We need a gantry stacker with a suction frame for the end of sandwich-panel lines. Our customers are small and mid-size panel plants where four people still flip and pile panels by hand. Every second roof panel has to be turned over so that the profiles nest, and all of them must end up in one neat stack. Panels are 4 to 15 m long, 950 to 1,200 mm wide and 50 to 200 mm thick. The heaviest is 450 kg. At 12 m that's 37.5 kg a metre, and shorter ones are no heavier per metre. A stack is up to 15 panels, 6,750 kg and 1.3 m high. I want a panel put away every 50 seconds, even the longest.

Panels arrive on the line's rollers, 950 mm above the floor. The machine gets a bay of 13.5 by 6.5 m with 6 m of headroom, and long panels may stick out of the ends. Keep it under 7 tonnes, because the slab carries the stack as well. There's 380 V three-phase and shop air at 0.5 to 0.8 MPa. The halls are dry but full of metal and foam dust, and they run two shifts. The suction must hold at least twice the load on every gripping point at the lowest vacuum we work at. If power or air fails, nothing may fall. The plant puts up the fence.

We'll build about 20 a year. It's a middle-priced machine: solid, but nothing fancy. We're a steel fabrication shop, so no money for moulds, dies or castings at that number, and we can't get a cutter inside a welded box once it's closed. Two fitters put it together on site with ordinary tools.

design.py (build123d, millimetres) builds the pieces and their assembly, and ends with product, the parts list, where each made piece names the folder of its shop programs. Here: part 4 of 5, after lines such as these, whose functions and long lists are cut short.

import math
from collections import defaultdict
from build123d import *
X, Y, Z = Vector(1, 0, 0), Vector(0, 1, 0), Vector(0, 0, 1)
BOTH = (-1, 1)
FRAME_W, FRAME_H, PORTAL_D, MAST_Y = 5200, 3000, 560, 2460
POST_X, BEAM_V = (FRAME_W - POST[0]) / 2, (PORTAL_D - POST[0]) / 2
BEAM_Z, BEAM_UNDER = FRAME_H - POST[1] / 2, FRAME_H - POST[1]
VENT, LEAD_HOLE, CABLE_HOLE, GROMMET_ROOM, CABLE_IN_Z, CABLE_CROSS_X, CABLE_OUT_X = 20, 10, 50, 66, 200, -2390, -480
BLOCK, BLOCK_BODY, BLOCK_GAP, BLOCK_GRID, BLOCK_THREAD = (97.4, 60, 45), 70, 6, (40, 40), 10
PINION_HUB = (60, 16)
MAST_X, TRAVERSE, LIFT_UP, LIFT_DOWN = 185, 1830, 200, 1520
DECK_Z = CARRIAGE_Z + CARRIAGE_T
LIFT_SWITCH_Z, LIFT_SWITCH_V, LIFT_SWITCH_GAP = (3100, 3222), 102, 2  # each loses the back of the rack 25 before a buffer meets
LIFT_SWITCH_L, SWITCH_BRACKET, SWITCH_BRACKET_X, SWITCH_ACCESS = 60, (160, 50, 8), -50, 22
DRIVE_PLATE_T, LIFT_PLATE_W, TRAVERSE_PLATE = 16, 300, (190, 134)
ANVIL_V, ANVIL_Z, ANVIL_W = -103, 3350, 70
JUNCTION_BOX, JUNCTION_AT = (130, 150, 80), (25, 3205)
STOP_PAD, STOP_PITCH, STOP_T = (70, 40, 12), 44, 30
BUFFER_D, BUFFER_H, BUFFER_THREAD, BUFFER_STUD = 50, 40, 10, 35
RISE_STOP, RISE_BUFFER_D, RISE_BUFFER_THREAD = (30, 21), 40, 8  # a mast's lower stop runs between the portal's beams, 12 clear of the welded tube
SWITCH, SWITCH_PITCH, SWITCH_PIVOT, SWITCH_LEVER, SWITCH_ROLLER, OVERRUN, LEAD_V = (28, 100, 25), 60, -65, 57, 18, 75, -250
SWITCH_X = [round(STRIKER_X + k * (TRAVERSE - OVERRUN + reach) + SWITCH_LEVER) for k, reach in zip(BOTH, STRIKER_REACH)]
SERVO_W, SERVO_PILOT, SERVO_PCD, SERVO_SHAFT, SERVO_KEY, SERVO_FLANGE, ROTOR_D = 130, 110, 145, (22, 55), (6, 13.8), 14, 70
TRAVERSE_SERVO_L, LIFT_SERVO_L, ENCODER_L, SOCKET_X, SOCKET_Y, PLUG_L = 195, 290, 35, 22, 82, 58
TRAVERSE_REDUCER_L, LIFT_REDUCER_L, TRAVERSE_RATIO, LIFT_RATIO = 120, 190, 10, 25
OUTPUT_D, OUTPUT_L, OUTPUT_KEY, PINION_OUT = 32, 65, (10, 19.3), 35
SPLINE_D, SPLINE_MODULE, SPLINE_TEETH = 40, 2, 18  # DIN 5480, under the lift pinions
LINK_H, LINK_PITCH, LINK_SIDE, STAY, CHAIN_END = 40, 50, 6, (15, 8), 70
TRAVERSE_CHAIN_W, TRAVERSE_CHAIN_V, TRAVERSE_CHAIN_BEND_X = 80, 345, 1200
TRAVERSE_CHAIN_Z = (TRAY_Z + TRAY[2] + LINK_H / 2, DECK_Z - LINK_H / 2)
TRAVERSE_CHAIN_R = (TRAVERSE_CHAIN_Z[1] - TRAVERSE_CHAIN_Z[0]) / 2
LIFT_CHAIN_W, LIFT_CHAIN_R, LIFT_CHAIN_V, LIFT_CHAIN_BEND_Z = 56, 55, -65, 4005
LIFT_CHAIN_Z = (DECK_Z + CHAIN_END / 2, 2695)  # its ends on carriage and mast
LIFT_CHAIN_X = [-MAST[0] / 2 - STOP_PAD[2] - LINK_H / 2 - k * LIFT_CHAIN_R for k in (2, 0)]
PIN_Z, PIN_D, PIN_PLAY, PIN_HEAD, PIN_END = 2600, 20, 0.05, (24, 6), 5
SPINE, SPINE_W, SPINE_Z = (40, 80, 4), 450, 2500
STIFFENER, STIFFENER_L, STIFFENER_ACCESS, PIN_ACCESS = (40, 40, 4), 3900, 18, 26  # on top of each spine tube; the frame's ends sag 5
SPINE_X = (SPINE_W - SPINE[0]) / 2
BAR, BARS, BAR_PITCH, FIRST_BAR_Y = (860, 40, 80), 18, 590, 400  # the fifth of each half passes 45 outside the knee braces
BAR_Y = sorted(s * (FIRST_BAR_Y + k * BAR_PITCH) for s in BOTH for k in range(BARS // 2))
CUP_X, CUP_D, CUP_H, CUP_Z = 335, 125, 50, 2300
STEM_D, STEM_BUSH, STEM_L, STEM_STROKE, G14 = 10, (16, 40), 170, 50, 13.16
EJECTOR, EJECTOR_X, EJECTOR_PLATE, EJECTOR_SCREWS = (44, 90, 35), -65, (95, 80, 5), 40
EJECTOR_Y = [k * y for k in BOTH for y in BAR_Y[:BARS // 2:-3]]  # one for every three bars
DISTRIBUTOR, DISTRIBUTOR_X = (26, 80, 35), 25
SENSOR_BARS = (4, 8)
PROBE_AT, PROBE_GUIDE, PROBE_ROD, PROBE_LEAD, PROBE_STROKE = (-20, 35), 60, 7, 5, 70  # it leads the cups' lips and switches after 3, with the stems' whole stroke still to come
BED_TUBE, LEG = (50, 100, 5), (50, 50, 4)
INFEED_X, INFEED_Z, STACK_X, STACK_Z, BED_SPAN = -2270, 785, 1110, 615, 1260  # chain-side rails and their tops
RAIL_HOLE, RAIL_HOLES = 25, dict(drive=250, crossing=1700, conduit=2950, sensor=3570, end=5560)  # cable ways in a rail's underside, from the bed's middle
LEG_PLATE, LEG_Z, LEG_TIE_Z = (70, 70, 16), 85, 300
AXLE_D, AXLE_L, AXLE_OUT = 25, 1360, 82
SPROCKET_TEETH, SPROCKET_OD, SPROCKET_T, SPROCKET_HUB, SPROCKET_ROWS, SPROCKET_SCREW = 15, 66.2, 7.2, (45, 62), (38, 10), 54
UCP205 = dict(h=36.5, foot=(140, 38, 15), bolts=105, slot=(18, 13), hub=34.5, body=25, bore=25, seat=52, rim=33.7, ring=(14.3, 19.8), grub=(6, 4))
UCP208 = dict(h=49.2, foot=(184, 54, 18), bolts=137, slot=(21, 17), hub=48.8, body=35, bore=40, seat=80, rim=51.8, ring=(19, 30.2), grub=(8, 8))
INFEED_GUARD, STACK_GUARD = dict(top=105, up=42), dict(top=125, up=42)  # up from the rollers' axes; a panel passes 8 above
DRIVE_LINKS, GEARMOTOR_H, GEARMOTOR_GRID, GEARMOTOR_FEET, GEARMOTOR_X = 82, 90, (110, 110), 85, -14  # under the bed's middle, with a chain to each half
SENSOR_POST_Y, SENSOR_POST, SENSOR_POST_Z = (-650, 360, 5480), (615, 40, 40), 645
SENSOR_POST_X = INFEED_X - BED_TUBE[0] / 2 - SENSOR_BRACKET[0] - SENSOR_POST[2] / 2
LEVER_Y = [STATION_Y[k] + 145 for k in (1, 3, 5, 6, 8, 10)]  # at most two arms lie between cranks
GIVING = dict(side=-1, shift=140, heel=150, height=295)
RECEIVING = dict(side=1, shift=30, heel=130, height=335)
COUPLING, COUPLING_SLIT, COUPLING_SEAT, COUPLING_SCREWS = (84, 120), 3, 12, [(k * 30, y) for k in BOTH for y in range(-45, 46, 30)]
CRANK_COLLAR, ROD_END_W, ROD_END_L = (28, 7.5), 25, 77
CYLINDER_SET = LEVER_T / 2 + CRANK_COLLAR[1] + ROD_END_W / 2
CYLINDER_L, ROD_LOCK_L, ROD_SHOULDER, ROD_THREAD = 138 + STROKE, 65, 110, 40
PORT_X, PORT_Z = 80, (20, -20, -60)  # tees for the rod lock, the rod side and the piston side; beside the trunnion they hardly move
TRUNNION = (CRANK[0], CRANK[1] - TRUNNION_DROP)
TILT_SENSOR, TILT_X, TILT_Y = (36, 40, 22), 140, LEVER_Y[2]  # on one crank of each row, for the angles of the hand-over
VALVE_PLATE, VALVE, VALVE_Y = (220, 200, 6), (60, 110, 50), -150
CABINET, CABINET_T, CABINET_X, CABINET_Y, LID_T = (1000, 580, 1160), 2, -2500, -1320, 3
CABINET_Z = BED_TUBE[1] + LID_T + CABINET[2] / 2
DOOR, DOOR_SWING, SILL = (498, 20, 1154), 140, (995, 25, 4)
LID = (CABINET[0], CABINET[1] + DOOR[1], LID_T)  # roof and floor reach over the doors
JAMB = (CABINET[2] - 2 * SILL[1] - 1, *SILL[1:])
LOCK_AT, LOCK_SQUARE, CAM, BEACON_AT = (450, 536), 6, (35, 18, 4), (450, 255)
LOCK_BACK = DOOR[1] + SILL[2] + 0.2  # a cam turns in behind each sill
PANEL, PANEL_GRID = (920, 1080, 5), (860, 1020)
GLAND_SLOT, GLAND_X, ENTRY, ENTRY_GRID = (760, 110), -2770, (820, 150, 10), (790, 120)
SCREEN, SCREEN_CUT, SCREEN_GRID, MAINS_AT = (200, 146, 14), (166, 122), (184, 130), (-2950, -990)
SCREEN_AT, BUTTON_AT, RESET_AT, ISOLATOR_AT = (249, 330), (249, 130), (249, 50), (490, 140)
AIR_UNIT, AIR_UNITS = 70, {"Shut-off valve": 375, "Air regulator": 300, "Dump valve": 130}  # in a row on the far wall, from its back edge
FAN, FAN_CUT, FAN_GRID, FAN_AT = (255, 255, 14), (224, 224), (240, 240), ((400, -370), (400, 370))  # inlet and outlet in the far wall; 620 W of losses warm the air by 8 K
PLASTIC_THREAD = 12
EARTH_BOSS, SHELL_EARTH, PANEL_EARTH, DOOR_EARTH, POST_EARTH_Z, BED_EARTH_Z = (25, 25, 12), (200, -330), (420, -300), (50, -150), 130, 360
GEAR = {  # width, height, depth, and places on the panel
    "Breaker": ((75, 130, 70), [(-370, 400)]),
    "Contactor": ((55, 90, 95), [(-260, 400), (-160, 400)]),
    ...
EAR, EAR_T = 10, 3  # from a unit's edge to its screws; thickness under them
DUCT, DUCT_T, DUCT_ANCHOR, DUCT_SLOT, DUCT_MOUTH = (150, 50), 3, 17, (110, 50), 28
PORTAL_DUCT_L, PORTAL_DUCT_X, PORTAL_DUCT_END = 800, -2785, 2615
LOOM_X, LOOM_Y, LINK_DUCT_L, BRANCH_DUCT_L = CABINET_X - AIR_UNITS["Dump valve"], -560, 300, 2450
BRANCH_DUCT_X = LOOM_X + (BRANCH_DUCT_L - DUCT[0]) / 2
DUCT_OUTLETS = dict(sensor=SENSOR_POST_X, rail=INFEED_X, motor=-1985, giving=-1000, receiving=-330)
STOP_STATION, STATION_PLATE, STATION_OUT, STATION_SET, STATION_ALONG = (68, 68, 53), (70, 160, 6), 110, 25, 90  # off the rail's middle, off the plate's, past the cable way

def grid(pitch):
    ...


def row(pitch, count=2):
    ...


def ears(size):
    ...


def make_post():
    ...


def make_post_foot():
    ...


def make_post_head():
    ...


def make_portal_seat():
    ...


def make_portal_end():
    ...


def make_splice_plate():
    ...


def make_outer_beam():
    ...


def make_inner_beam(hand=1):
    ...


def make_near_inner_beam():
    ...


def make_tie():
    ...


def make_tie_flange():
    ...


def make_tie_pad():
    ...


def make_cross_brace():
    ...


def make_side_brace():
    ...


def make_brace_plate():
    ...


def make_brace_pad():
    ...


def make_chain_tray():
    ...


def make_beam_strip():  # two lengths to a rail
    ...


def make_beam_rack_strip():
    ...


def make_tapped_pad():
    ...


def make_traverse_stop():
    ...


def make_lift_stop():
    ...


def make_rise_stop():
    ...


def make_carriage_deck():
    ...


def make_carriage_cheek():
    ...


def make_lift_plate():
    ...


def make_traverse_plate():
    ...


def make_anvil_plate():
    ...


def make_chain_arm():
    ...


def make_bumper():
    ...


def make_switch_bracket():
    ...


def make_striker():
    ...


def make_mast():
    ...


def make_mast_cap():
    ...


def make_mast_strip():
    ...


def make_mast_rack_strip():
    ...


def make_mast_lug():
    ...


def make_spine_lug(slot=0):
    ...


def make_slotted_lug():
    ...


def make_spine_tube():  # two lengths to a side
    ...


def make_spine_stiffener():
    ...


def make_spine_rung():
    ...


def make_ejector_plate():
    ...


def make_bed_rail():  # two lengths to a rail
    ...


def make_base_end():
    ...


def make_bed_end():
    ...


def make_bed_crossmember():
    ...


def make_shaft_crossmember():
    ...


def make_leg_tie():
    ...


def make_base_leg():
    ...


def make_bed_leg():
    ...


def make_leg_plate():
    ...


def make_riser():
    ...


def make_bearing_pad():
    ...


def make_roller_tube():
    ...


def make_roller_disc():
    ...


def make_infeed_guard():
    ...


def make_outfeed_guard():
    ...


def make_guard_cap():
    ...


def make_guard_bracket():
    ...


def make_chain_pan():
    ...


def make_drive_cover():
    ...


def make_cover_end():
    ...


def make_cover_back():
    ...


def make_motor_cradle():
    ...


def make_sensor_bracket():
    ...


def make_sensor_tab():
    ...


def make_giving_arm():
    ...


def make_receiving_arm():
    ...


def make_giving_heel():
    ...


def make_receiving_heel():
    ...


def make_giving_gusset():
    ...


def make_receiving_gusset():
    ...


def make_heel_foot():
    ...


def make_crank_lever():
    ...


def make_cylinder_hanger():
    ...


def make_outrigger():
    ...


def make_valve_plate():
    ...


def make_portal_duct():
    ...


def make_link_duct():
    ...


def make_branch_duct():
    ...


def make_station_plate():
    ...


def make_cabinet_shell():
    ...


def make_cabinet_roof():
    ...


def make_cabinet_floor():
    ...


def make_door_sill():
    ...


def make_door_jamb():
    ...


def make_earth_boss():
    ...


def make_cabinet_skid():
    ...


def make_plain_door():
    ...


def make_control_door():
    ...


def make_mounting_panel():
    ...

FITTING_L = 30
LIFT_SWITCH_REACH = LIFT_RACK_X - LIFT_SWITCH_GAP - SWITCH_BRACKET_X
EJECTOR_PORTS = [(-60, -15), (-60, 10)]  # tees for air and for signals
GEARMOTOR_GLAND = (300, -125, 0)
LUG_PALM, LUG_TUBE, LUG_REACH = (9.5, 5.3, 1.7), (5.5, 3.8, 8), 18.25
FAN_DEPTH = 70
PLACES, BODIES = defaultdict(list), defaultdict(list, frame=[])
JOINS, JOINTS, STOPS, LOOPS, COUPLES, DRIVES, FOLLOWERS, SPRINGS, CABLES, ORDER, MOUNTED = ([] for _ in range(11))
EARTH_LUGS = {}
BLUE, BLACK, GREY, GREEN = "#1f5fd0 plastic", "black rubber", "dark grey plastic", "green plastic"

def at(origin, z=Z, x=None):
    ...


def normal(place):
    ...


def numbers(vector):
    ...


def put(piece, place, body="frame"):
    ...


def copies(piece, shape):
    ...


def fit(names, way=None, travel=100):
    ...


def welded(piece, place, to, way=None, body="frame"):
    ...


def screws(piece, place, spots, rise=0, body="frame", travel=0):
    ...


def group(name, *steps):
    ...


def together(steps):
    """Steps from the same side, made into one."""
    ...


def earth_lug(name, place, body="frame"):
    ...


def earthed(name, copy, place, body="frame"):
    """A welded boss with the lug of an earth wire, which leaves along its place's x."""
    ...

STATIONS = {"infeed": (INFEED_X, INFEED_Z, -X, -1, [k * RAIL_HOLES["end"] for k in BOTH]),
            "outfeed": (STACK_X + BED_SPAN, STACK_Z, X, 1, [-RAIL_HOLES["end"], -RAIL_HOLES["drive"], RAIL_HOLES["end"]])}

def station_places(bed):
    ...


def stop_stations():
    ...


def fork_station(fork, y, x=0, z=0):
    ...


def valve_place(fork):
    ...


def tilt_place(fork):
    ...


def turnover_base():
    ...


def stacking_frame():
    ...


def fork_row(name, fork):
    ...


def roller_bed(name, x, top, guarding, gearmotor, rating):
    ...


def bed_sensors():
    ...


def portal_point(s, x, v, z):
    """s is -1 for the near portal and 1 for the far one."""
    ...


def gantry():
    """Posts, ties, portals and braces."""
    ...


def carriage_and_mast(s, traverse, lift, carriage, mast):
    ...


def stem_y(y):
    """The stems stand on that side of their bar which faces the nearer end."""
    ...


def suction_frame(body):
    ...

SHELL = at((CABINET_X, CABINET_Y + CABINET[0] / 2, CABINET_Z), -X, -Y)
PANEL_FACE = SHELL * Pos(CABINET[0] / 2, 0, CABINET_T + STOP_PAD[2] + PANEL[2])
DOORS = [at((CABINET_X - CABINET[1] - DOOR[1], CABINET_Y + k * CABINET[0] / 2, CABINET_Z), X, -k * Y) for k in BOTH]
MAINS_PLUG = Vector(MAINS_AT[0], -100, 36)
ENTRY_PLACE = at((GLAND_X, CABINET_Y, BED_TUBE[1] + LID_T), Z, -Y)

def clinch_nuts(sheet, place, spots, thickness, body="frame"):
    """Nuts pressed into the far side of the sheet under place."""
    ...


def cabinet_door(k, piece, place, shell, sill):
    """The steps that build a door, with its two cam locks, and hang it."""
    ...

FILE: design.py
def cabinet():
    wide, deep, high = CABINET
    shell, roof_place = put("Cabinet shell", SHELL), at((CABINET_X - LID[1] / 2, CABINET_Y, CABINET_Z + high / 2), Z, -Y)
    floor, roof = welded("Cabinet floor", roof_place * Pos(Z=-high - LID_T), [shell], -Z), welded("Cabinet roof", roof_place, [shell])
    (skids,) = together(welded("Cabinet skid", at((CABINET_X - deep / 2 + k * (deep - BED_TUBE[0]) / 2, CABINET_Y, BED_TUBE[1] / 2), Z, Y), floor["put"], -Z) for k in BOTH)
    (sills,) = together(welded("Door sill", at((CABINET_X - deep + SILL[2], CABINET_Y, CABINET_Z + k * (high - SILL[1]) / 2), -X), lid["put"]) for k, lid in zip(BOTH, (floor, roof)))
    MOUNTED.extend(skids["put"])
    units = [(piece, size, PANEL_FACE * Pos(spot)) for piece, (size, spots) in GEAR.items() for spot in spots]
    far_wall = lambda depth, up=0: at((SHELL * Pos(0, up, depth)).position, Y, Z)
    steps = [fit(shell), floor, roof, skids, sills,
             *together(welded("Door jamb", at((CABINET_X - deep + JAMB[2], CABINET_Y + k * ((wide - JAMB[1]) / 2 - CABINET_T), CABINET_Z), -X, Z), [shell]) for k in BOTH),
             *[step for piece, depth in AIR_UNITS.items()
               for step in (fit(put(piece, far_wall(depth)), Y), screws("Screw M6x10", far_wall(depth) * Rot(X=180), row(STOP_PITCH), CABINET_T, travel=50))],
             *together(welded("Tapped pad", PANEL_FACE * Pos(x - math.copysign(STOP_PITCH / 2, x), y, -STOP_PAD[2] - PANEL[2]), [shell]) for x, y in grid(PANEL_GRID)),
             *earthed("shell", shell, at((SHELL * Pos(wide - CABINET_T, *SHELL_EARTH[::-1])).position, Y, -Z)),
             fit(put("Mounting panel", PANEL_FACE * Pos(Z=-PANEL[2])), -X, deep), screws("Screw M10x16", PANEL_FACE, grid(PANEL_GRID)),
             *earth_lug("panel", PANEL_FACE * Pos(PANEL_EARTH) * Rot(Z=-90)),
             fit([put(piece, place) for piece, _, place in units], -X, deep), *together(screws("Screw M5x8", place, ears(size), EAR_T) for _, size, place in units),
             clinch_nuts(*floor["put"], ENTRY_PLACE, grid(ENTRY_GRID), LID_T),
             *[{"put": names, "path": [[0, 0, 60], [-deep, 0, 0]]} for names in ([put("Cable entry", ENTRY_PLACE)], screws("Screw M5x16", ENTRY_PLACE, grid(ENTRY_GRID), ENTRY[2])["put"])],
             *nutted("Beacon", roof_place * Pos(*BEACON_AT, LID_T), LID_T), *nutted("Isolator", far_wall(*ISOLATOR_AT)), *nutted("Mains gland", at((*MAINS_AT, BED_TUBE[1]), -Z), LID_T)]
    for piece, (z, y) in zip(("Filter fan", "Outlet filter"), FAN_AT):
        place = SHELL * Pos(0, y, z) * Rot(Y=-90) * Rot(Z=90)
        steps += [fit(put(piece, place), Y), screws("Screw M5x12", place * Rot(X=180), grid(FAN_GRID), CABINET_T, travel=100)]
    for k, piece, place in zip(BOTH, ("Control door", "Plain door"), DOORS):
        steps += cabinet_door(k, piece, place, shell, sills["put"][0])
    ORDER.extend([fit(group("cabinet", *steps), -X, 300), fit(put("Mains plug", at(MAINS_PLUG, Y)), Z)])


def nutted(piece, place, sheet=CABINET_T, body="frame"):
    return [fit(put(piece, place, body), normal(place), 80), fit(put("Panel nut", place * Rot(X=180) * Pos(Z=sheet), body), -normal(place), 80)]


def floor_ducts():
    def cover(piece, x, y, across, way, travel):
        MOUNTED.append(put(piece, at((x, y, DUCT[1]), -Z, across) * Pos(X=-DUCT[0] / 2)))
        ORDER.append(fit(MOUNTED[-1], way, travel))

    cover("Link duct", LOOM_X, LOOM_Y - (DUCT[0] + LINK_DUCT_L) / 2, X, Y, LINK_DUCT_L)
    cover("Branch duct", BRANCH_DUCT_X, LOOM_Y, Y, -X, BRANCH_DUCT_L)
    for y in [PORTAL_DUCT_L / 2 - PORTAL_DUCT_END] + [PORTAL_DUCT_END - (k + 0.5) * PORTAL_DUCT_L for k in range(4)]:
        cover("Portal duct", PORTAL_DUCT_X, y, X, Z, DUCT[1] - 10)


# ---- Cables and hoses, each kind as (diameter, finish)

AIR, VACUUM, MAINS, MOTOR, ENCODER, FIELD, LEAD, WIRE = (12, BLUE), (8, BLUE), (14, BLACK), (10, BLACK), (7, BLACK), (8, BLACK), (5, GREY), (4, GREY)
EARTH = (5, GREEN)  # 6 mm2
FORK_AIR, PILOT, CONDUIT = (16, BLUE), (8, BLUE), (28, BLACK)  # the conduit is steel, in a plastic sheath
BUNDLE, FLAT, LOOM, FLOOR_Z, LIFT_LANE = 13, 12, 9, 6, 14  # pitches in a round loom, a flat one and the branch duct; height on the floor; off the lift chain's middle
RAIL_WAYS = set()


def route(kind, *way):
    """A cable along a line of corners, rounded at each. A name sets the body, and a number the bend radius, of the corners after it."""
    body, radius, corners = "frame", 4 * kind[0], []
    for item in way:
        if isinstance(item, str):
            body = item
        elif isinstance(item, (int, float)):
            radius = max(item, 4 * kind[0])
        else:
            corners.append((body, radius, Vector(item)))
    legs = [b[2] - a[2] for a, b in zip(corners, corners[1:])]
    room = [leg.length / (1 if k in (0, len(legs) - 1) else 2) for k, leg in enumerate(legs)]
    through = [(corners[0][0], corners[0][2], legs[0])]
    for (body, radius, corner), into, onward, before, after in zip(corners[1:], legs, legs[1:], room, room[1:]):
        reach = min(radius * max(math.tan(math.radians(into.get_angle(onward)) / 2), 0.5), before, after)
        through += [(body, corner - into.normalized() * reach, into), (body, corner + onward.normalized() * reach, onward)]
    through.append((corners[-1][0], corners[-1][2], legs[-1]))
    through = [here for here, then in zip(through, through[1:]) if (here[1] - then[1]).length > 0.5] + through[-1:]
    CABLES.append({"d": kind[0], "finish": kind[1], "through": [[body, numbers(spot), numbers(leg.normalized())] for body, spot, leg in through]})


def lane(trunk, offset):
    """The corners of a cable that keeps its place in a loom."""
    trunk = [Vector(corner) for corner in trunk]
    ways, corners = [(b - a).normalized() for a, b in zip(trunk, trunk[1:])], [trunk[0] + offset]
    for corner, into, onward in zip(trunk[1:], ways, ways[1:] + ways[-1:]):
        corners.append(corners[-1] + into * (corner - corners[-1]).dot(into + onward) / into.dot(into + onward))
    return corners


def panel_point(x, y, depth):
    return (PANEL_FACE * Pos(x, y, depth)).position


def from_strip(y, x):
    """Out of the terminal strip, to above the slot in the cabinet's floor."""
    size, (spot,) = GEAR["Terminal strip"]
    start = panel_point(CABINET_Y - y, spot[1], size[2])
    return [start, (x, y, start.Z)]


def air_outlet(depth):
    return (SHELL * Pos(-AIR_UNIT / 2, -AIR_UNIT / 2, depth)).position


def portal_wiring(s, carriage, mast):
    """Up the left post, through both beams and the traverse chain to the carriage, and down the lift chain to the suction frame."""
    beam = lambda x, v, z=BEAM_Z: portal_point(s, x, v, z)
    point = lambda x, v, z: portal_point(s, MAST_X + x, v, z)
    y, (low, high), over, box_v = CABINET_Y - 100 + s * 100, TRAVERSE_CHAIN_Z, DECK_Z + 35, ANVIL_V - DRIVE_PLATE_T - JUNCTION_BOX[2] / 2
    box_x, box_top = JUNCTION_AT[0] - JUNCTION_BOX[0] / 2, JUNCTION_AT[1] + JUNCTION_BOX[1] / 2
    trunk = [*from_strip(y, GLAND_X), (GLAND_X, y, 20), beam(GLAND_X, -BEAM_V, 20), beam(GLAND_X, -BEAM_V, CABLE_IN_Z), beam(-POST_X, -BEAM_V, CABLE_IN_Z), beam(-POST_X, -BEAM_V),
             beam(CABLE_CROSS_X, -BEAM_V), beam(CABLE_CROSS_X, BEAM_V), beam(CABLE_OUT_X, BEAM_V), beam(CABLE_OUT_X, TRAVERSE_CHAIN_V), beam(CABLE_OUT_X + 130, TRAVERSE_CHAIN_V)]

    def to_carriage(k, across, turn_x):
        v, bend = TRAVERSE_CHAIN_V + across, TRAVERSE_CHAIN_BEND_X + TRAVERSE_CHAIN_R
        loom = lane(trunk[::-1], Vector(0, -s * (k // 2 - 1), 0.5 - k % 2) * BUNDLE)[::-1]
        return [*loom, beam(-250, v, loom[-1].Z), beam(-100, v, low), carriage, TRAVERSE_CHAIN_R, beam(bend, v, low), beam(bend, v, high), 0, point(turn_x, v, high)], v

    def to_frame(k, port):
        v, (fixed, moving), top, z = LIFT_CHAIN_V + k * LIFT_LANE, LIFT_CHAIN_X, LIFT_CHAIN_BEND_Z + LIFT_CHAIN_R, LIFT_CHAIN_Z[1] - 43
        tee = ejector_point(s * min(map(abs, EJECTOR_Y)), *port, EJECTOR[2] * (s > 0))
        turn, aside = tee - s * Y * 90, 35 + 7 * k - SPINE_X
        return [point(fixed, v, over), LIFT_CHAIN_R, point(fixed, v, top), point(moving, v, top), mast, 0, point(moving, v, z), point(aside, v, z),
                "suction frame", (MAST_X + aside, turn.Y, tee.Z), turn, tee]

    under = high - 90  # air and field bus pass under the traverse reducer
    way, v = to_carriage(0, -26, 50)
    outlet, beside = air_outlet(AIR_UNITS["Air regulator"] - 75 + 15 * s), GLAND_X - 50
    drop = outlet.Y + s * 7
    route(AIR, outlet, (outlet.X, outlet.Y, 480), (beside, drop, 150), (beside, drop, 20), (beside, drop + s * 900, 20), (way[2].X, drop + s * 1500, way[2].Z), *way[3:],
          point(50, v, under), point(-280, v, under), point(-280, v, over), point(-280, LIFT_CHAIN_V + LIFT_LANE, over), *to_frame(1, EJECTOR_PORTS[0]))
    way, v = to_carriage(1, -14, 50)
    route(FIELD, *way, point(50, v, under), point(-295, v, under), point(-295, v, over), point(-295, box_v, over), point(box_x - 20, box_v, over),
          point(box_x - 20, box_v, box_top + 80), point(box_x + 50, box_v, box_top + 80), point(box_x + 50, box_v, box_top))
    route(FIELD, carriage, point(box_x, box_v - 20, over + 60), point(-280, box_v - 20, over + 60), point(-280, LIFT_CHAIN_V - LIFT_LANE, over), *to_frame(-1, EJECTOR_PORTS[1]))
    plugs = sorted(((place * Pos(Z=PLUG_L)).position for place in PLACES["Motor plug"] if s * place.position.Y > 0), key=lambda plug: plug.X)
    for k, (plug, kind, across, x) in enumerate(zip(plugs, (ENCODER, MOTOR, ENCODER, MOTOR), (-4, 7, 17, 27), (-10, 8, 30, 70))):
        loop = point(x, 770 - 15 * (k % 2), high)
        route(kind, *to_carriage(k + 2, across, x)[0], loop, (plug.X, loop.Y, plug.Z), plug)
    for z, up in zip(LIFT_SWITCH_Z, (-25, 25)):
        route(LEAD, carriage, point(SWITCH_BRACKET_X + LIFT_SWITCH_REACH - LIFT_SWITCH_L, LIFT_SWITCH_V, z), point(-225, LIFT_SWITCH_V, z), *[point(x, box_v + 10, JUNCTION_AT[1] + up) for x in (-225, box_x)])
    for k, x in zip(BOTH, SWITCH_X):
        loom, face = lane(trunk[6::-1], Vector(-1.3, k / 2) * BUNDLE)[::-1], -(PORTAL_D + SWITCH[2]) / 2
        route(LEAD, *loom[:-1], loom[-1] + Z * (30 + 4 * k), beam(-s * x, LEAD_V, BEAM_Z + 30 + 4 * k), beam(-s * x, LEAD_V, FRAME_H + 25), beam(-s * x, face, FRAME_H + 25), beam(-s * x, face, BEAM_Z + SWITCH[1] / 2))


def ejector_point(y, across, up, out):
    return Vector(MAST_X + EJECTOR_X + across, y + EJECTOR_PLATE[2] - out, SPINE_Z + SPINE[1] + EJECTOR_PLATE[1] / 2 + EAR + up)

def frame_wiring(body):
    """Air and field bus from ejector to ejector; each ejector draws on the six cups of three bars."""
    x, top = MAST_X + DISTRIBUTOR_X, SPINE_Z + SPINE[1]
    over = top + STIFFENER[1] + 6
    for y in EJECTOR_Y:
        inward, bar = (1 if y < 0 else -1), BAR_Y.index(y)
        middle = y + inward * (SPINE[0] - DISTRIBUTOR[1]) / 2
        if y + 3 * BAR_PITCH in EJECTOR_Y:
            for kind, port in zip((AIR, FIELD), EJECTOR_PORTS):
                route(kind, body, ejector_point(y, *port, 0), ejector_point(y + 3 * BAR_PITCH, *port, EJECTOR[2]))
        port, inlet = ejector_point(y, 0, EJECTOR[1] / 2 + 22, EJECTOR[2] / 2), Vector(x, middle - inward * 15, top + DISTRIBUTOR[2])
        route(VACUUM, body, port, port + Z * 40, port + (0, 80, 40), port + (0, 80, -25), inlet + Z * 55, inlet)
        for j in BOTH:
            for step in range(3):
                z, stem = top + (10 if step == 1 else 22), Vector(MAST_X + j * CUP_X, stem_y(BAR_Y[bar + inward * step]), CUP_Z + CUP_H + STEM_L)
                way = [Vector(x + j * FLAT / 2, middle + inward * DISTRIBUTOR[1] / 2, z) if step else Vector(x + j * DISTRIBUTOR[0] / 2, stem.Y, z)]
                if step == 2:  # aside, to pass a mast
                    way += [way[0] + (0, inward * 100, 0), way[0] + (90, inward * 350, 0)]
                route(VACUUM, body, 70, *way, (way[-1].X if step else MAST_X + j * (SPINE_X - 60), stem.Y, over), "cups", (stem.X, stem.Y, over), stem)
    sensors = [(place * Pos(-11, -25, 12)).position for place in PLACES["Optical sensor"][-len(SENSOR_BARS):]]
    for start in sensors + [(place * Pos(2 * PROBE_AT[0] - 12, PROBE_AT[1], -25)).position for place in PLACES["Panel probe"]]:
        tee = ejector_point(min(EJECTOR_Y, key=lambda y: abs(y - start.Y)), *EJECTOR_PORTS[1], EJECTOR[2] / 2) + Z * 8
        route(WIRE, body, start, start - X * 35, (start.X - 35, start.Y, over + 20), tee + Z * 25, tee)


def duct_lane(k, outlet):
    """Lane k of twelve, from the strip through the link and branch ducts to above that outlet."""
    x, y, rise = GLAND_X + 40, CABINET_Y + 240, DUCT_OUTLETS[outlet] + 14
    loom = lane([*from_strip(y, x), (x, y, FLOOR_Z), (LOOM_X, y, FLOOR_Z), (LOOM_X, LOOM_Y, FLOOR_Z), (0, LOOM_Y, FLOOR_Z)], Y * (k - 5.5) * LOOM)
    return [*loom[:-1], *[Vector(rise, loom[-1].Y, z) for z in (FLOOR_Z, 2 * DUCT[1])]]


def through_rail(k, x, top, entry, exit_y):
    """Up into a bed rail, along it and down out of it; leads 0 to 4 lie round one side of a cable way, and a motor's cable (5) on the other."""
    RAIL_WAYS.update((x, y, top - BED_TUBE[1]) for y in (entry, exit_y))
    under, inside, spread = top - BED_TUBE[1] - FITTING_L, top - 55 + 6 * k, (X * 6.8).rotate(Axis.Z, 44 * (k - 2)) if k < 5 else -X * 4.4
    return [Vector(x, y, z) + spread for y, z in ((entry, under), (entry, inside), (exit_y, inside), (exit_y, under - 6 * k))]


def rail_fittings():
    ways = [(-spot[1] == RAIL_HOLES["conduit"], at(spot, -Z)) for spot in sorted(RAIL_WAYS)]
    ORDER.append(fit([put("Conduit fitting" if tapped else "Rail grommet", place) for tapped, place in ways], -Z, 20))


def to_station(way, place):
    gland = (place * Pos(Z=STOP_STATION[2] / 2)).position - Z * STOP_STATION[1] / 2
    low = min(way[-1].Z, gland.Z - 45)
    route(LEAD, *way[:-1], (way[-1].X, way[-1].Y, low), (gland.X, gland.Y, low), gland)


def to_gearmotor(way, piece):
    gland = (PLACES[piece][0] * Pos(GEARMOTOR_GLAND)).position
    route(MOTOR, *way, gland - Y * 70, gland)


def infeed_wiring():
    """Out of the branch duct to the gearmotor and the nearest sensor, and inside the chain-side rail to the other sensors and the stop stations."""
    def by_rail(k, y):
        return duct_lane((3, 8, 9, 10, 11)[k], "rail") + through_rail(k, INFEED_X, INFEED_Z, -RAIL_HOLES["drive"], y)

    ways = [duct_lane(0, "sensor"), by_rail(0, RAIL_HOLES["drive"]), by_rail(1, RAIL_HOLES["end"]), by_rail(2, -RAIL_HOLES["sensor"])]
    for way, sensor in zip(ways, PLACES["Optical sensor"]):
        eye, y = (sensor * Pos(-11, -25, 12)).position, sensor.position.Y + 8
        route(LEAD, *way, (way[-1].X, y, way[-1].Z - 40 * (way[-1].Z > LEG_TIE_Z)), (SENSOR_POST_X, y, SENSOR_POST_Z - 40), (SENSOR_POST_X, y, eye.Z - 110), (sensor * Pos(-50, -25, 12)).position, eye)
    for k, (y, place) in enumerate(zip(STATIONS["infeed"][4], station_places("infeed")), 3):
        to_station(by_rail(k, y), place)
    to_gearmotor(duct_lane(2, "motor"), "Gearmotor")


def from_conduit(k, exit_y):
    return through_rail(k, STACK_X, STACK_Z, -RAIL_HOLES["conduit"], exit_y)


def outfeed_wiring():
    """The conduit brings the motor's cable, three stop leads and an earth wire into the chain-side rail."""
    x, y, z, aisle, mouth = GLAND_X + 35, CABINET_Y - 100, CONDUIT[0] / 2, -2720, Vector(STACK_X, -RAIL_HOLES["conduit"], STACK_Z - BED_TUBE[1] - FITTING_L)
    route(CONDUIT, *from_strip(y, x), (x, y, z), (LOOM_X, y - 280, z), (LOOM_X, y - 580, z), (INFEED_X + BED_SPAN / 2, aisle, z),
          200, (STACK_X - 10, aisle, z), mouth - Z * 130, mouth)
    to_gearmotor(from_conduit(5, -RAIL_HOLES["drive"]), "Outfeed gearmotor")
    x, top, _, _, exits = STATIONS["outfeed"]
    for k, (y, place) in enumerate(zip(exits, station_places("outfeed"))):  # tied under a crossmember from rail to rail
        across, onward = from_conduit(k, -RAIL_HOLES["crossing"]), through_rail(k, x, top, -RAIL_HOLES["crossing"], y)
        to_station([*across, across[-1] + X * BED_SPAN, *onward[1:]], place)


def fork_wiring(name, fork):
    """Air and two leads to a row's valve and tilt sensor; three hoses from the valve each way, from cylinder to cylinder."""
    side, barrels, beside = fork["side"], name + " cylinders", lambda x, z: fork_station(fork, TILT_Y + 80, x, z)
    route(LEAD, *duct_lane(5.5 + side / 2, name), beside(0, -400), 100, beside(-150, -230),  # slack for the swing
          name + " forks", 0, beside(-30, -40), beside(TILT_X, 0), (tilt_place(fork) * Pos(Z=TILT_SENSOR[2])).position)
    valve = (valve_place(fork) * Pos(Z=VALVE_PLATE[2] + 30)).position
    coil, inlet, outlet = valve + (-side * 15, -70, -16), valve - Z * VALVE[1] / 2, air_outlet(AIR_UNITS["Dump valve"] + side * LOOM)
    route(LEAD, *duct_lane(5.5 + 1.5 * side, name), coil - Z * 200, coil)
    x, y, z = DUCT_OUTLETS[name] - 3, LOOM_Y + side * LOOM, 3 * FLOOR_Z
    route(FORK_AIR, outlet, (outlet.X, outlet.Y, z), (outlet.X, y, z), (x, y, z), (x, y, 4 * DUCT[1]), inlet - Z * 120, inlet)
    for z, (out, up), kind in zip(PORT_Z, ((32, 0), (0, 40), (0, -40)), (PILOT, AIR, AIR)):
        port = lambda y: fork_station(fork, y - CYLINDER_SET, TRUNNION[0] + PORT_X, TRUNNION[1] + z)
        for j in BOTH:
            start, levers = valve + (side * out, j * VALVE[0] / 2, up), sorted((y for y in LEVER_Y if j * y > 0), key=abs)
            route(kind, 80, start, start + j * Y * 130, port(levers[0] - j * 190), barrels, port(levers[0] - j * 25))
            for inner, outer in zip(levers, levers[1:]):
                route(kind, barrels, port(inner + j * 25), port(outer - j * 25))


def cabinet_wiring():
    taken = defaultdict(int)

    def terminal(piece, k, side):
        """The next free terminal above or below a unit."""
        size, spots = GEAR[piece]
        taken[piece, k, side] += 1
        return spots[k][0] + 6 * taken[piece, k, side] - 15, spots[k][1] + side * size[1] / 2

    def link(first, second, level):
        route(WIRE, *[panel_point(*spot) for spot in ((*first, 20), (first[0], level, 20), (first[0], level, 50), (second[0], level, 50), (second[0], level, 20), (*second, 20))])

    def front(piece, out=0):
        size, (spot,) = GEAR[piece]
        return panel_point(spot[0], spot[1] - size[1] / 4, size[2] + out)

    def units(*pieces):
        return [(piece, k) for piece in pieces for k in range(len(GEAR[piece][1]))]

    main, first, second, relay, fuse, supply, controller = units("Breaker", "Contactor", "Safety relay", "Supply breaker", "Power supply", "Controller")
    for k, pair in enumerate(((main, first), (first, second), (main, fuse), (fuse, supply), (supply, controller), (supply, relay), (relay, first), (relay, second), (relay, controller))):
        link(*[terminal(*unit, 1) for unit in pair], 500 + 6 * k)
    breakers, drives = units("Lift breaker", "Drive breaker"), units("Servo drive", "Inverter")
    for breaker, drive in zip(breakers, drives):
        route(WIRE, panel_point(*terminal(*breaker, -1), 20), panel_point(*terminal(*drive, 1), 20))
    for source, chain, level in ((second, breakers, 300), (controller, drives, 124), (relay, drives, 140), (supply, drives, 156)):  # 380 V, bus, safe torque off, 24 V
        link(terminal(*source, -1), terminal(*chain[0], 1), level + 8)
        for pair in zip(chain, chain[1:]):
            link(*[terminal(*unit, 1) for unit in pair], level)
    strip = terminal("Terminal strip", 0, 1)[1]
    for x, y in [terminal(*unit, -1) for unit in (*drives, *drives[:4], controller, relay, relay, supply)]:  # motors, encoders, inputs and outputs, stop loop, valve supply, 24 V
        route(WIRE, panel_point(x, y, 20), panel_point(x, strip, 20))
    for drive, resistor in zip(drives, units("Braking resistor")):
        ends = terminal(*drive, -1), terminal(*resistor, 1)
        route(WIRE, panel_point(*ends[0], 20), *[panel_point(x, (ends[0][1] + ends[1][1]) / 2, 20) for x, _ in ends], panel_point(*ends[1], 20))
    isolator, button, reset, screen, beacon = [(PLACES[piece][0] * Pos(Z=-back)).position
                                               for piece, back in (("Isolator", 70), ("Stop button", 45), ("Reset button", 45), ("Touch screen", 34), ("Beacon", 20))]
    feed = isolator + (0, 20, -10)
    route(MAINS, MAINS_PLUG, MAINS_PLUG - Y * 80, (MAINS_AT[0], MAINS_PLUG.Y - 300, 8), (*MAINS_AT, 8), *from_strip(*MAINS_AT[::-1])[::-1])  # three phases and earth
    route(MAINS, *from_strip(MAINS_AT[1] + 20, GLAND_X), feed - Z * 200, feed)
    route(MAINS, isolator, (isolator.X, front("Breaker").Y, isolator.Z), front("Breaker", 150), front("Breaker"))
    for start, x, unit in ((button, 50, "Safety relay"), (screen, 60, "Controller"), (reset, 70, "Safety relay")):  # up beside the hinges, where they twist as the door opens
        post = DOORS[0].position + (80, x)
        route(LEAD, "control door", start, (post.X, start.Y, start.Z), (post.X, post.Y, start.Z), "frame", post + Z * (590 - x), front(unit, 120), front(unit))
    route(WIRE, beacon, beacon - Z * 60, *[panel_point(x, y + up, 20) for x, y in [terminal("Controller", 0, 1)] for up in (30, 0)])
    fan = (PLACES["Filter fan"][0] * Pos(95, 95, -FAN_DEPTH)).position
    route(WIRE, fan, fan - Y * 60, front("Power supply", 150), front("Power supply"))
    coil, (x, y) = air_outlet(AIR_UNITS["Dump valve"] - 35) + Z * 100, (GLAND_X + 40, CABINET_Y + 310)
    route(LEAD, *from_strip(y, x), (x, y, 75), (coil.X + 30, coil.Y - 80, 75), (coil.X + 30, coil.Y, 75), coil + X * 30, coil)


def earth_wiring():
    """One wire from the strip's earth terminals to each lug."""
    def tail(name):
        return [(EARTH_LUGS[name] * Pos(LUG_REACH + out, 0, LUG_TUBE[0] / 2)).position for out in (50, 0)]

    route(EARTH, *from_strip(CABINET_Y - 372, CABINET_X - 110), (CABINET_X - 110, tail("panel")[0].Y, tail("panel")[0].Z), *tail("panel"))
    route(EARTH, *from_strip(CABINET_Y - 360, tail("shell")[0].X), *tail("shell"))
    for k, door in zip(BOTH, ("control door", "plain door")):
        route(EARTH, *from_strip(CABINET_Y + k * 348 + 20 * (k > 0), GLAND_X - 100), 60, tail(door)[0] + (40, -k * 80, -220), door, *tail(door))
    for s, name, y in ((-1, "near post", CABINET_Y - 280), (1, "far post", CABINET_Y + 80)):
        x, (under, end) = GLAND_X + 35, tail(name)
        route(EARTH, *from_strip(y, x), (x, y, 3), (x, end.Y - s * 200, 3), (x, end.Y, 35), (under.X, end.Y, 35), end)
    route(EARTH, *duct_lane(1, "rail"), *tail("turnover base"))
    route(EARTH, *from_conduit(3, -RAIL_HOLES["crossing"]), *tail("stacking frame"))


def entry_holes():
    """Diameter and place of each cable that passes the slot in the cabinet's floor."""
    entry, holes = Plane(ENTRY_PLACE), []
    for cable in CABLES:
        spots = [entry.to_local_coords(Vector(spot)) for _, spot, _ in cable["through"]]
        holes += [(cable["d"], [(a.X, a.Y)]) for a, b in zip(spots, spots[1:]) if a.Z > 0 > b.Z and 2 * abs(a.X) < GLAND_SLOT[0] and 2 * abs(a.Y) < GLAND_SLOT[1]]
    return holes


def wiring():
    portal_wiring(-1, "near carriage", "suction frame")
    portal_wiring(1, "far carriage", "far mast")
    frame_wiring("suction frame")
    infeed_wiring()
    outfeed_wiring()
    fork_wiring("giving", GIVING)
    fork_wiring("receiving", RECEIVING)
    cabinet_wiring()
    earth_wiring()
    rail_fittings()


def lay_out():
    turnover_base()
    stacking_frame()
    fork_row("Giving", GIVING)
    fork_row("Receiving", RECEIVING)
    roller_bed("infeed", INFEED_X, INFEED_Z, INFEED_GUARD, "Gearmotor", dict(rated=105, peak=160, speed=570))
    # A full stack asks 126 N m, and 196 at 0.15 m/s2; each drive chain takes half, 2.1 and 3.2 kN of its 18
    roller_bed("outfeed", STACK_X, STACK_Z, STACK_GUARD, "Outfeed gearmotor", dict(rated=200, peak=300, speed=300))
    bed_sensors()
    stop_stations()
    gantry()
    carriage_and_mast(-1, "traverse", "lift", "near carriage", "suction frame")
    carriage_and_mast(1, "far traverse", "far lift", "far carriage", "far mast")
    LOOPS.append({"between": ["far mast", "suction frame"], "type": "ball", "at": [MAST_X, MAST_Y, PIN_Z], "axis": [1, 0, 0]})  # a pin in two slots, with the servos paired by the controller
    suction_frame("suction frame")
    cabinet()
    floor_ducts()
    wiring()


def made(material, finish, *pieces):
    return {piece: {"folder": piece.lower().replace(" ", "_"), "material": material, "finish": finish} for piece in pieces}


def bought(name, material, finish, grams, *threads):
    return {"bought": name, "material": material, "finish": finish, "grams": grams, **({"threads": list(threads)} if threads else {})}


def thread(d, pitch, start, along, male=False):
    return {"male": male, "d": d, "pitch": pitch, "from": numbers(start), "to": numbers(Vector(start) + along)}


def grub_thread(size, pitch):
    d, end = size["grub"]
    return thread(d, pitch, (0, end - size["ring"][1], size["h"] + size["bore"] / 2), Z * (size["rim"] - size["bore"]) / 2)


def drive_pieces(kind, servo, servo_length, reducer, length, grams):
    sockets = [thread(23, 1, (k * SOCKET_X, SOCKET_Y, -servo_length), -Z * 10, True) for k in BOTH]
    flange = [thread(8, 1.25, (x, y, -length), Z * 25) for x, y in grid([SERVO_PCD / math.sqrt(2)] * 2)]
    return {kind + " servo": bought(servo, "aluminium", "black paint", grams[0], *sockets), kind + " rotor": bought(servo, "steel", "steel", grams[1]),
            kind + " reducer": bought(reducer, "steel", "black paint", grams[2], *flange), kind + " input": bought(reducer, "steel", "steel", 800),
            kind + " output": bought(reducer, "steel", "steel", grams[3])}


def gearmotor_pieces(piece, name):
    feet = [thread(10, 1.5, (GEARMOTOR_FEET + x, y, -GEARMOTOR_H), Z * 25) for x, y in grid(GEARMOTOR_GRID)]
    return {piece: bought(name, "cast iron", SLATE, 23000, *feet), piece + " shaft": bought(name, "steel", "steel", 2400)}


STEEL, SLATE, RED, LIGHT_GREY = "mild steel S235", "#474d5a paint", "#e8321e paint", "#b4b2b0 paint"
GUIDE, STEM_UNIT = "profile rail and carriage 30, standard, 38.7 kN", "spring level compensator M16 x 1, G1/4, stroke 50"
SMALL_BLOCK, LARGE_BLOCK = "pillow block ball bearing UCP205 with grub screws", "pillow block ball bearing UCP208 with grub screws"
AIR_CYLINDER = "ISO air cylinder 100 x 480, 4712 N at 6 bar, with trunnion, 5 kN rod lock, throttles and piloted check valves with bleed buttons"
PROBE, STATION = "spring rod contact sensor 24 V, stroke 70", "emergency stop station with two opening contacts and a cable gland"
DOOR_LOCK = "quarter-turn cabinet lock with friction spring"
PIECES = {
    **made(STEEL, SLATE, "Post", "Post foot", "Post head", "Portal seat", "Portal end", "Outer beam", "Inner beam", "Near inner beam", "Tie", "Tie flange", "Tie pad",
           "Cross brace", "Side brace", "Brace plate", "Brace pad", "Beam strip", "Beam rack strip", "Tapped pad", "Traverse stop", "Lift stop", "Rise stop", "Striker",
           "Bed rail", "Base end", "Bed end", "Bed crossmember", "Shaft crossmember", "Leg tie", "Base leg", "Bed leg", "Leg plate", "Riser", "Bearing pad",
           "Guard bracket", "Chain pan", "Cover back", "Earth boss", "Motor cradle", "Sensor bracket", "Cylinder hanger", "Outrigger", "Valve plate",
           "Splice plate", "Station plate", "Portal duct", "Link duct", "Branch duct"),
    **made(STEEL, RED, "Chain tray", "Carriage deck", "Carriage cheek", "Lift plate", "Traverse plate", "Anvil plate", "Chain arm", "Mast", "Mast cap",
           "Mast strip", "Mast rack strip", "Mast lug", "Spine lug", "Slotted lug", "Spine tube", "Spine rung", "Ejector plate", "Spine stiffener", "Bumper", "Switch bracket",
           "Infeed guard", "Outfeed guard", "Guard cap", "Drive cover", "Cover end", "Sensor tab",
           "Giving arm", "Receiving arm", "Giving heel", "Receiving heel", "Giving gusset", "Receiving gusset", "Heel foot", "Crank lever"),
    **made(STEEL, LIGHT_GREY, "Cabinet shell", "Cabinet roof", "Cabinet floor", "Cabinet skid", "Door sill", "Door jamb", "Plain door", "Control door"),
    **made(STEEL, "zinc steel", "Mounting panel", "Bearing shim", "Motor packer"),
    **made(STEEL, LIGHT_GREY, "Roller tube", "Roller disc"),
    **made(STEEL, "ground steel", "Block spacer"),
    **made(STEEL, "black paint", "Cup bracket"),
    **made("structural steel S355", RED, "Crank pin", "Hub", "Crank hub"),
    **made("structural steel S355", LIGHT_GREY, "Roller axle"),
    **made("steel C45", "steel", "Fork shaft"),
    **made("steel C45", "zinc steel", "Mast pin"),
    **made("phosphor bronze", "bronze", "Trunnion bush"),
    **made("aluminium 6063-T6", "anodised aluminium", "Cross bar", "Sensor post", "Sensor arm"),
    **made("TPE", "#4f8c7c plastic", "Roller sleeve"),
    **made("PVC", "#4fae6a plastic", "Arm facing", "Giving facing", "Receiving facing"),
    "Traverse rail": bought(GUIDE, "bearing steel", "ground steel", 18400),
    "Lift rail": bought(GUIDE, "bearing steel", "ground steel", 10500),
    "Guide block": bought(GUIDE, "bearing steel", "ground steel", 880, *[thread(8, 1.25, (x, y, BLOCK[2]), -Z * BLOCK_THREAD) for x, y in grid(BLOCK_GRID)]),
    "Traverse rack": bought("gear rack module 3, 30 x 30, 400 teeth, induction hardened", "steel C45", "steel", 23500),
    "Lift rack": bought("gear rack module 3, 30 x 30, 190 teeth, induction hardened", "steel C45", "steel", 11200),
    "Pinion": bought("spur pinion module 3, 30 teeth, bore 32, keyway 10, induction hardened", "steel C45", "blackened steel", 1500, thread(8, 1.25, (-OUTPUT_D / 2, 0, -PINION_HUB[1] / 2), -X * 14)),
    "Lift pinion": bought("spur pinion module 3, 30 teeth, spline DIN 5480 N40 x 2, induction hardened", "steel C45", "blackened steel", 1400,
                          thread(8, 1.25, (-SPLINE_D / 2, 0, -PINION_HUB[1] / 2), -X * 10)),
    **drive_pieces("Traverse", "AC servo motor 380 V 1 kW, 1500 rpm, 6.4 N m, 8 N m brake, absolute encoder", TRAVERSE_SERVO_L,
                   "planetary reducer 115, 10:1", TRAVERSE_REDUCER_L, (6100, 2500, 4500, 2200)),
    **drive_pieces("Lift", "AC servo motor 380 V 2.8 kW, 1500 rpm, 18 N m, 25 N m brake, absolute encoder", LIFT_SERVO_L,
                   "planetary reducer 142, 25:1, 650 N m, 15 kN radial, splined output", LIFT_REDUCER_L, (11800, 5200, 13000, 2900)),
    **{piece: bought("energy chain 40 x 80, R 85, with steel end brackets and strain relief combs", "PA6-GF30", "black plastic", 1300, *[thread(6, 1, (x, -LINK_H / 2, 0), Y * STAY[1]) for x, _ in row(STOP_PITCH)])
       for piece in ("Traverse chain run", "Traverse chain loop")},
    **{piece: bought("energy chain 40 x 56, R 55, with steel end brackets and strain relief combs", "PA6-GF30", "black plastic", 1000) for piece in ("Lift chain loop", "Lift chain run")},
    "Grommet": bought("open grommet for a 50 hole in a 6 wall", "rubber EPDM", "black rubber", 10),
    "Lead grommet": bought("open grommet for a 10 hole in a 6 wall", "rubber EPDM", "black rubber", 1.5),
    "Rail grommet": bought("open grommet for a 25 hole in a 5 wall", "rubber EPDM", "black rubber", 4),
    "Conduit fitting": bought("gland M25 x 1.5 for flexible steel conduit", "brass", "nickel", 120, thread(RAIL_HOLE, 1.5, (0, 0, 0), -Z * 8, True)),
    "Motor plug": bought("keyed round plug M23", "brass", "nickel", 110, thread(23, 1, (0, 0, 0), Z * 10)),
    "Buffer": bought("polyurethane buffer 50 x 40, stud M10 x 35", "polyurethane", "#f0c83c plastic", 130, thread(BUFFER_THREAD, 1.5, (0, 0, 0), -Z * BUFFER_STUD, True)),
    "Rise buffer": bought("polyurethane buffer 40 x 40, stud M8 x 35", "polyurethane", "#f0c83c plastic", 85, thread(RISE_BUFFER_THREAD, 1.25, (0, 0, 0), -Z * BUFFER_STUD, True)),
    "Limit switch": bought("roller lever limit switch 24 V, spring return", "zinc", "grey paint", 250),
    "Switch lever": bought("roller lever limit switch 24 V, spring return", "steel", "zinc steel", 40),
    "Lift switch": bought("inductive sensor M12 x 1 x 60, flush, range 4 mm, 24 V", "brass", "nickel", 35, thread(12, 1, (0, 0, 0), -Z * LIFT_SWITCH_REACH, True)),
    "Junction box": bought("field I/O box 24 V", "PA6-GF30", "black plastic", 900),
    "Stem guide": bought(STEM_UNIT, "brass", "nickel", 42, thread(16, 1, (0, 0, -STEM_BUSH[1] / 2), Z * STEM_BUSH[1], True)),
    "Stem": bought(STEM_UNIT, "steel", "chrome", 100, thread(G14, 1.337, (0, 0, 0), -Z * 10, True)),
    "Stem spring": bought(STEM_UNIT, "stainless steel 304", "stainless steel", 10),
    "Cup": bought("bellows suction cup 125 mm, 1.5 folds, silicone, G1/4 female, with touch valve, 520 N at -60 kPa", "silicone", "#dedad2 plastic", 300, thread(G14, 1.337, (0, 0, CUP_H), -Z * 12)),
    "End cup": bought("bellows suction cup 150 mm, 1.5 folds, silicone, G1/4 female, with touch valve, 748 N at -60 kPa", "silicone", "#dedad2 plastic", 400, thread(G14, 1.337, (0, 0, CUP_H), -Z * 12)),
    "Slot nut": bought("T-slot nut for profile, slot 8, M8, steel", "steel", "zinc steel", 11, thread(8, 1.25, (0, 0, 0), -Z * 6.4)),
    "Ejector": bought("compact vacuum ejector 24 V, -88 kPa, with valves, check valve and vacuum switch", "aluminium", "#2a7fe0 plastic", 380),
    "Distributor": bought("vacuum distributor, one inlet and six push-in outlets", "aluminium", "anodised aluminium", 140),
    "Optical sensor": bought("photoelectric sensor 24 V with bracket", "ABS", "black plastic", 40),
    "Panel probe": bought(PROBE, "PA6-GF30", "black plastic", 120),
    "Probe rod": bought(PROBE, "steel", "black plastic", 110),
    "Roller bearing": bought(SMALL_BLOCK, "cast iron", "#585c5c paint", 700),
    "Roller bearing ring": bought(SMALL_BLOCK, "bearing steel 100Cr6", "bright steel", 100, grub_thread(UCP205, 1)),
    "Shaft bearing": bought(LARGE_BLOCK, "cast iron", "#585c5c paint", 1720),
    "Shaft bearing ring": bought(LARGE_BLOCK, "bearing steel 100Cr6", "bright steel", 280, grub_thread(UCP208, 1.25)),
    "Sprocket": bought("double sprocket for two 08B-1 chains, 15 teeth, bore 25, keyway 8", "steel C45", "steel", 640, thread(8, 1.25, (-AXLE_D / 2, 0, SPROCKET_SCREW), -X * 10)),
    "Key": bought("parallel key DIN 6885 A 8 x 7 x 50", "steel C45", "steel", 21),
    "Roller chain": bought("roller chain 08B-1, simplex, 104 pitches", "steel", "grey steel", 920),
    "Drive chain": bought("roller chain 08B-1, simplex, 82 pitches", "steel", "grey steel", 730),
    **gearmotor_pieces("Gearmotor", "helical gear motor 380 V 1.1 kW, 95 rpm, 105 N m"),
    **gearmotor_pieces("Outfeed gearmotor", "helical gear motor 380 V 1.1 kW, 50 rpm, 200 N m"),
    "Levelling foot": bought("machine foot M16 x 100, steel base 80", "steel", "zinc steel", 380, thread(16, 2, (0, 0, 32), Z * 98, True)),
    "Locking assembly": bought("self-centring keyless locking assembly, clamp ring 40 x 65 x 45, 1500 N m", "steel", "blackened steel", 650),
    "Shaft coupling": bought("tapped half of a two-piece rigid clamp coupling, bore 40", "steel", "blackened steel", 1750,
                             *[thread(10, 1.5, (x, y, -COUPLING_SLIT / 2), -Z * 20) for x, y in COUPLING_SCREWS]),
    "Coupling cap": bought("cap of a two-piece rigid clamp coupling, bore 40", "steel", "blackened steel", 1600),
    "Cylinder": bought(AIR_CYLINDER, "aluminium", "black paint", 9500),
    "Piston rod": bought(AIR_CYLINDER, "steel", "chrome", 3100, thread(20, 1.5, (0, 0, ROD_SHOULDER), Z * ROD_THREAD, True)),
    "Rod end": bought("cylinder rod eye ISO 8139, M20 x 1.5, bore 20", "steel", "zinc steel", 380, thread(20, 1.5, (0, 0, -ROD_END_L), Z * 33)),
    "Tilt sensor": bought("gyro-stabilised inclination sensor 24 V, 0.1 degree, 200 Hz, 4 to 20 mA", "PBT-GF30", "black plastic", 60),
    "Fork valve": bought("pneumatic valve block 24 V DC: proportional 5/3 valve G1/2, and 3/2 solenoid valve", "aluminium", "aluminium", 1200),
    **{piece: bought(name, "aluminium", "aluminium", grams, *[thread(6, 1, spot, Z * 10) for spot in row(STOP_PITCH)]) for piece, name, grams in (
        ("Shut-off valve", "lockable shut-off and exhaust valve G1/2", 450), ("Air regulator", "filter regulator G1/2 with gauge and branch block, 0.5 to 0.8 MPa", 850),
        ("Dump valve", "soft-start and dump valve G1/2, 24 V DC, with pressure switch and silencer", 900))},
    "Breaker": bought("circuit breaker, 3 poles, 380 V 25 A", "PA6", "light grey plastic", 800),
    **{piece: bought(f"circuit breaker, 3 poles, 380 V {amps} A", "PA6", "light grey plastic", 350) for piece, amps in (("Lift breaker", 16), ("Drive breaker", 10), ("Supply breaker", 4))},
    "Contactor": bought("contactor 380 V 32 A, coil 24 V", "PA6", GREY, 520),
    "Safety relay": bought("two-channel safety relay 24 V with delayed contacts", "PA6", "yellow plastic", 220),
    "Power supply": bought("enclosed power supply 380 V to 24 V 10 A", "aluminium", "aluminium", 1000),
    "Controller": bought("compact PLC 24 V with motion bus", "ABS", GREY, 750),
    "Servo drive": bought("servo drive 380 V 3 kW, 25 A peak, safe torque off, brake output", "ABS", "black plastic", 2700),
    "Inverter": bought("frequency inverter 380 V 1.5 kW, 4 A", "ABS", GREY, 1300),
    "Braking resistor": bought("braking resistor 50 ohm in an aluminium case", "aluminium", "aluminium", 750),
    "Terminal strip": bought("terminal strip on a rail, with earth terminals and 2 A fuse terminals", "PA6", "light grey plastic", 1500),
    **{piece: bought(name, material, finish, grams, thread(22, 1, (0, 0, 0), -Z * 16, True)) for piece, name, material, finish, grams in (
        ("Beacon", "LED beacon 24 V 3 W, red", "PC", "#a8141e plastic", 180), ("Stop button", "mushroom emergency stop 22 mm with two opening contacts", "PA6", "red plastic", 70),
        ("Isolator", "rotary isolator, 3 poles, 380 V 40 A", "PA6", GREY, 210), ("Door lock", DOOR_LOCK, "zinc", "chrome", 50),
        ("Reset button", "push button 22 mm with one closing contact", "PA6", "blue plastic", 40), ("Mains gland", "cable gland M22 x 1 with cord grip for 14 mm", "brass", "nickel", 60))},
    "Stop station": bought(STATION, "PC", "yellow plastic", 160),
    "Station button": bought(STATION, "PA6", "red plastic", 30),
    "Mains plug": bought("industrial mains plug IEC 60309, 380 V 32 A, three poles and earth", "PA6", "red plastic", 260),
    "Panel nut": bought("panel nut M22 x 1", "steel", "zinc steel", 10, thread(22, 1, (0, 0, 0), Z * 5)),
    "Touch screen": bought("7 inch touch panel 24 V", "ABS", "black plastic", 600, *[thread(5, 0.8, spot, Z * PLASTIC_THREAD) for spot in grid(SCREEN_GRID)]),
    **{piece: bought(name, "ABS", "light grey plastic", grams, *[thread(5, 0.8, spot, Z * PLASTIC_THREAD) for spot in grid(FAN_GRID)])
       for piece, name, grams in (("Filter fan", "cabinet filter fan 24 V 26 W, 230 m3/h", 1800), ("Outlet filter", "cabinet outlet grille with filter mat", 500))},
    **{piece: bought("cabinet butt hinge 80 x 36, opens 140 degrees", "steel", "zinc steel", 55) for piece in ("Fixed hinge leaf", "Moving hinge leaf")},
    "Lock spindle": bought(DOOR_LOCK, "zinc", "chrome", 25, thread(5, 0.8, (0, 0, 0.5 - LOCK_BACK - CAM[2]), Z * 10)),
    "Lock cam": bought("ramped cam 35 for a quarter-turn lock", "steel", "zinc steel", 20),
    "Door seal": bought("self-adhesive hollow door seal 16 x 21", "rubber EPDM", "black rubber", 260),
    "Meeting seal": bought("self-adhesive sealing strip 15 x 5", "rubber EPDM", "black rubber", 50),
    "Cable entry": bought("split multi-cable gland plate with a cord grip grommet for each cable", "PA6-GF30", "black plastic", 1100),
    "Earth lug": bought("tubular ring terminal for 6 mm2, hole 5.3", "copper", "tin", 2.2),
    "Circlip": bought("external circlip DIN 471 20 x 1.2", "spring steel", "blackened steel", 2),
    "Shim ring": bought("shim washer DIN 988 20 x 28 x 2", "steel", "steel", 5),
    "Stem nut": {"bought": "ISO4035 M16x1"},
    "Clinch nut": {"bought": "CLINCH M5"},
    "Nut M10": {"bought": "ISO4032 M10"},
    "Nut M16": {"bought": "ISO4032 M16"},
    "Washer": {"bought": "ISO7089 M10"},
    **{f"Set screw {size}": {"bought": f"ISO4026 {size}"} for size in ("M6x6", "M8x8", "M8x10")},
    **{f"Bolt M{d}x{length}": bought(f"hex flange bolt M{d} x {length}, class 8.8, zinc plated, DIN 6921", "steel", "zinc steel", grams, thread(d, pitch, (0, 0, 0), -Z * length, True))
       for d, pitch, length, grams in ((6, 1, 50, 14), (10, 1.5, 20, 27), (10, 1.5, 30, 32), (14, 2, 35, 73))},
    **{f"Screw {size}": {"bought": f"ISO4762 {size}"} for size in (
        "M5x8", "M5x10", "M5x12", "M5x16", "M5x30", "M5x40", "M6x8", "M6x10", "M6x16", "M6x20", "M8x14", "M8x16", "M8x25", "M8x30", "M10x16", "M10x20", "M10x25", "M10x30", "M10x40", "M10x50", "M10x80", "M12x25")},
}

if __name__ == "__main__":
    lay_out()
    assembly = Compound(children=[
        *copies("Post", make_post()),  # Post
        *copies("Post foot", make_post_foot()),  # Post foot
        *copies("Post head", make_post_head()),  # Post head
        *copies("Portal seat", make_portal_seat()),  # Portal seat
        *copies("Portal end", make_portal_end()),  # Portal end
        *copies("Outer beam", make_outer_beam()),  # Outer beam
        *copies("Inner beam", make_inner_beam()),  # Inner beam
        *copies("Near inner beam", make_near_inner_beam()),  # Near inner beam
        *copies("Tie", make_tie()),  # Tie
        *copies("Tie flange", make_tie_flange()),  # Tie flange
        *copies("Tie pad", make_tie_pad()),  # Tie pad
        *copies("Cross brace", make_cross_brace()),  # Cross brace
        *copies("Side brace", make_side_brace()),  # Side brace
        *copies("Brace plate", make_brace_plate()),  # Brace plate
        *copies("Brace pad", make_brace_pad()),  # Brace pad
        *copies("Beam strip", make_beam_strip()),  # Beam strip
        *copies("Beam rack strip", make_beam_rack_strip()),  # Beam rack strip
        *copies("Tapped pad", make_tapped_pad()),  # Tapped pad
        *copies("Traverse stop", make_traverse_stop()),  # Traverse stop
        *copies("Lift stop", make_lift_stop()),  # Lift stop
        *copies("Rise stop", make_rise_stop()),  # Rise stop
        *copies("Striker", make_striker()),  # Striker

        *copies("Bed rail", make_bed_rail()),  # Bed rail
        *copies("Base end", make_base_end()),  # Base end
        *copies("Bed end", make_bed_end()),  # Bed end
        *copies("Bed crossmember", make_bed_crossmember()),  # Bed crossmember
        *copies("Shaft crossmember", make_shaft_crossmember()),  # Shaft crossmember
        *copies("Leg tie", make_leg_tie()),  # Leg tie
        *copies("Base leg", make_base_leg()),  # Base leg
        *copies("Bed leg", make_bed_leg()),  # Bed leg
        *copies("Leg plate", make_leg_plate()),  # Leg plate
        *copies("Riser", make_riser()),  # Riser
        *copies("Bearing pad", make_bearing_pad()),  # Bearing pad
        *copies("Guard bracket", make_guard_bracket()),  # Guard bracket
        *copies("Chain pan", make_chain_pan()),  # Chain pan
        *copies("Cover back", make_cover_back()),  # Cover back
        *copies("Earth boss", make_earth_boss()),  # Earth boss
        *copies("Motor cradle", make_motor_cradle()),  # Motor cradle
        *copies("Sensor bracket", make_sensor_bracket()),  # Sensor bracket
        *copies("Cylinder hanger", make_cylinder_hanger()),  # Cylinder hanger
        *copies("Outrigger", make_outrigger()),  # Outrigger
        *copies("Valve plate", make_valve_plate()),  # Valve plate
        *copies("Splice plate", make_splice_plate()),  # Splice plate
        *copies("Station plate", make_station_plate()),  # Station plate
        *copies("Portal duct", make_portal_duct()),  # Portal duct
        *copies("Link duct", make_link_duct()),  # Link duct
        *copies("Branch duct", make_branch_duct()),  # Branch duct
        *copies("Chain tray", make_chain_tray()),  # Chain tray
        *copies("Carriage deck", make_carriage_deck()),  # Carriage deck
        *copies("Carriage cheek", make_carriage_cheek()),  # Carriage cheek
        *copies("Lift plate", make_lift_plate()),  # Lift plate
        *copies("Traverse plate", make_traverse_plate()),  # Traverse plate
        *copies("Anvil plate", make_anvil_plate()),  # Anvil plate
        *copies("Chain arm", make_chain_arm()),  # Chain arm
        *copies("Mast", make_mast()),  # Mast
        *copies("Mast cap", make_mast_cap()),  # Mast cap
        *copies("Mast strip", make_mast_strip()),  # Mast strip
        *copies("Mast rack strip", make_mast_rack_strip()),  # Mast rack strip
        *copies("Mast lug", make_mast_lug()),  # Mast lug
        *copies("Spine lug", make_spine_lug()),  # Spine lug
        *copies("Slotted lug", make_slotted_lug()),  # Slotted lug
        *copies("Spine tube", make_spine_tube()),  # Spine tube
        *copies("Spine rung", make_spine_rung()),  # Spine rung
        *copies("Ejector plate", make_ejector_plate()),  # Ejector plate
        *copies("Spine stiffener", make_spine_stiffener()),  # Spine stiffener
        *copies("Bumper", make_bumper()),  # Bumper
        *copies("Switch bracket", make_switch_bracket()),  # Switch bracket
        *copies("Infeed guard", make_infeed_guard()),  # Infeed guard
        *copies("Outfeed guard", make_outfeed_guard()),  # Outfeed guard
        *copies("Guard cap", make_guard_cap()),  # Guard cap
        *copies("Drive cover", make_drive_cover()),  # Drive cover
        *copies("Cover end", make_cover_end()),  # Cover end
        *copies("Sensor tab", make_sensor_tab()),  # Sensor tab
        *copies("Giving arm", make_giving_arm()),  # Giving arm
        *copies("Receiving arm", make_receiving_arm()),  # Receiving arm
        *copies("Giving heel", make_giving_heel()),  # Giving heel
        *copies("Receiving heel", make_receiving_heel()),  # Receiving heel
        *copies("Giving gusset", make_giving_gusset()),  # Giving gusset
        *copies("Receiving gusset", make_receiving_gusset()),  # Receiving gusset
        *copies("Heel foot", make_heel_foot()),  # Heel foot
        *copies("Crank lever", make_crank_lever()),  # Crank lever
        *copies("Cabinet shell", make_cabinet_shell()),  # Cabinet shell
        *copies("Cabinet roof", make_cabinet_roof()),  # Cabinet roof
        *copies("Cabinet floor", make_cabinet_floor()),  # Cabinet floor
        *copies("Cabinet skid", make_cabinet_skid()),  # Cabinet skid
        *copies("Door sill", make_door_sill()),  # Door sill
        *copies("Door jamb", make_door_jamb()),  # Door jamb
        *copies("Plain door", make_plain_door()),  # Plain door
        *copies("Control door", make_control_door()),  # Control door
        *copies("Roller tube", make_roller_tube()),  # Roller tube
        *copies("Roller disc", make_roller_disc()),  # Roller disc
        *copies("Mounting panel", make_mounting_panel()),  # Mounting panel
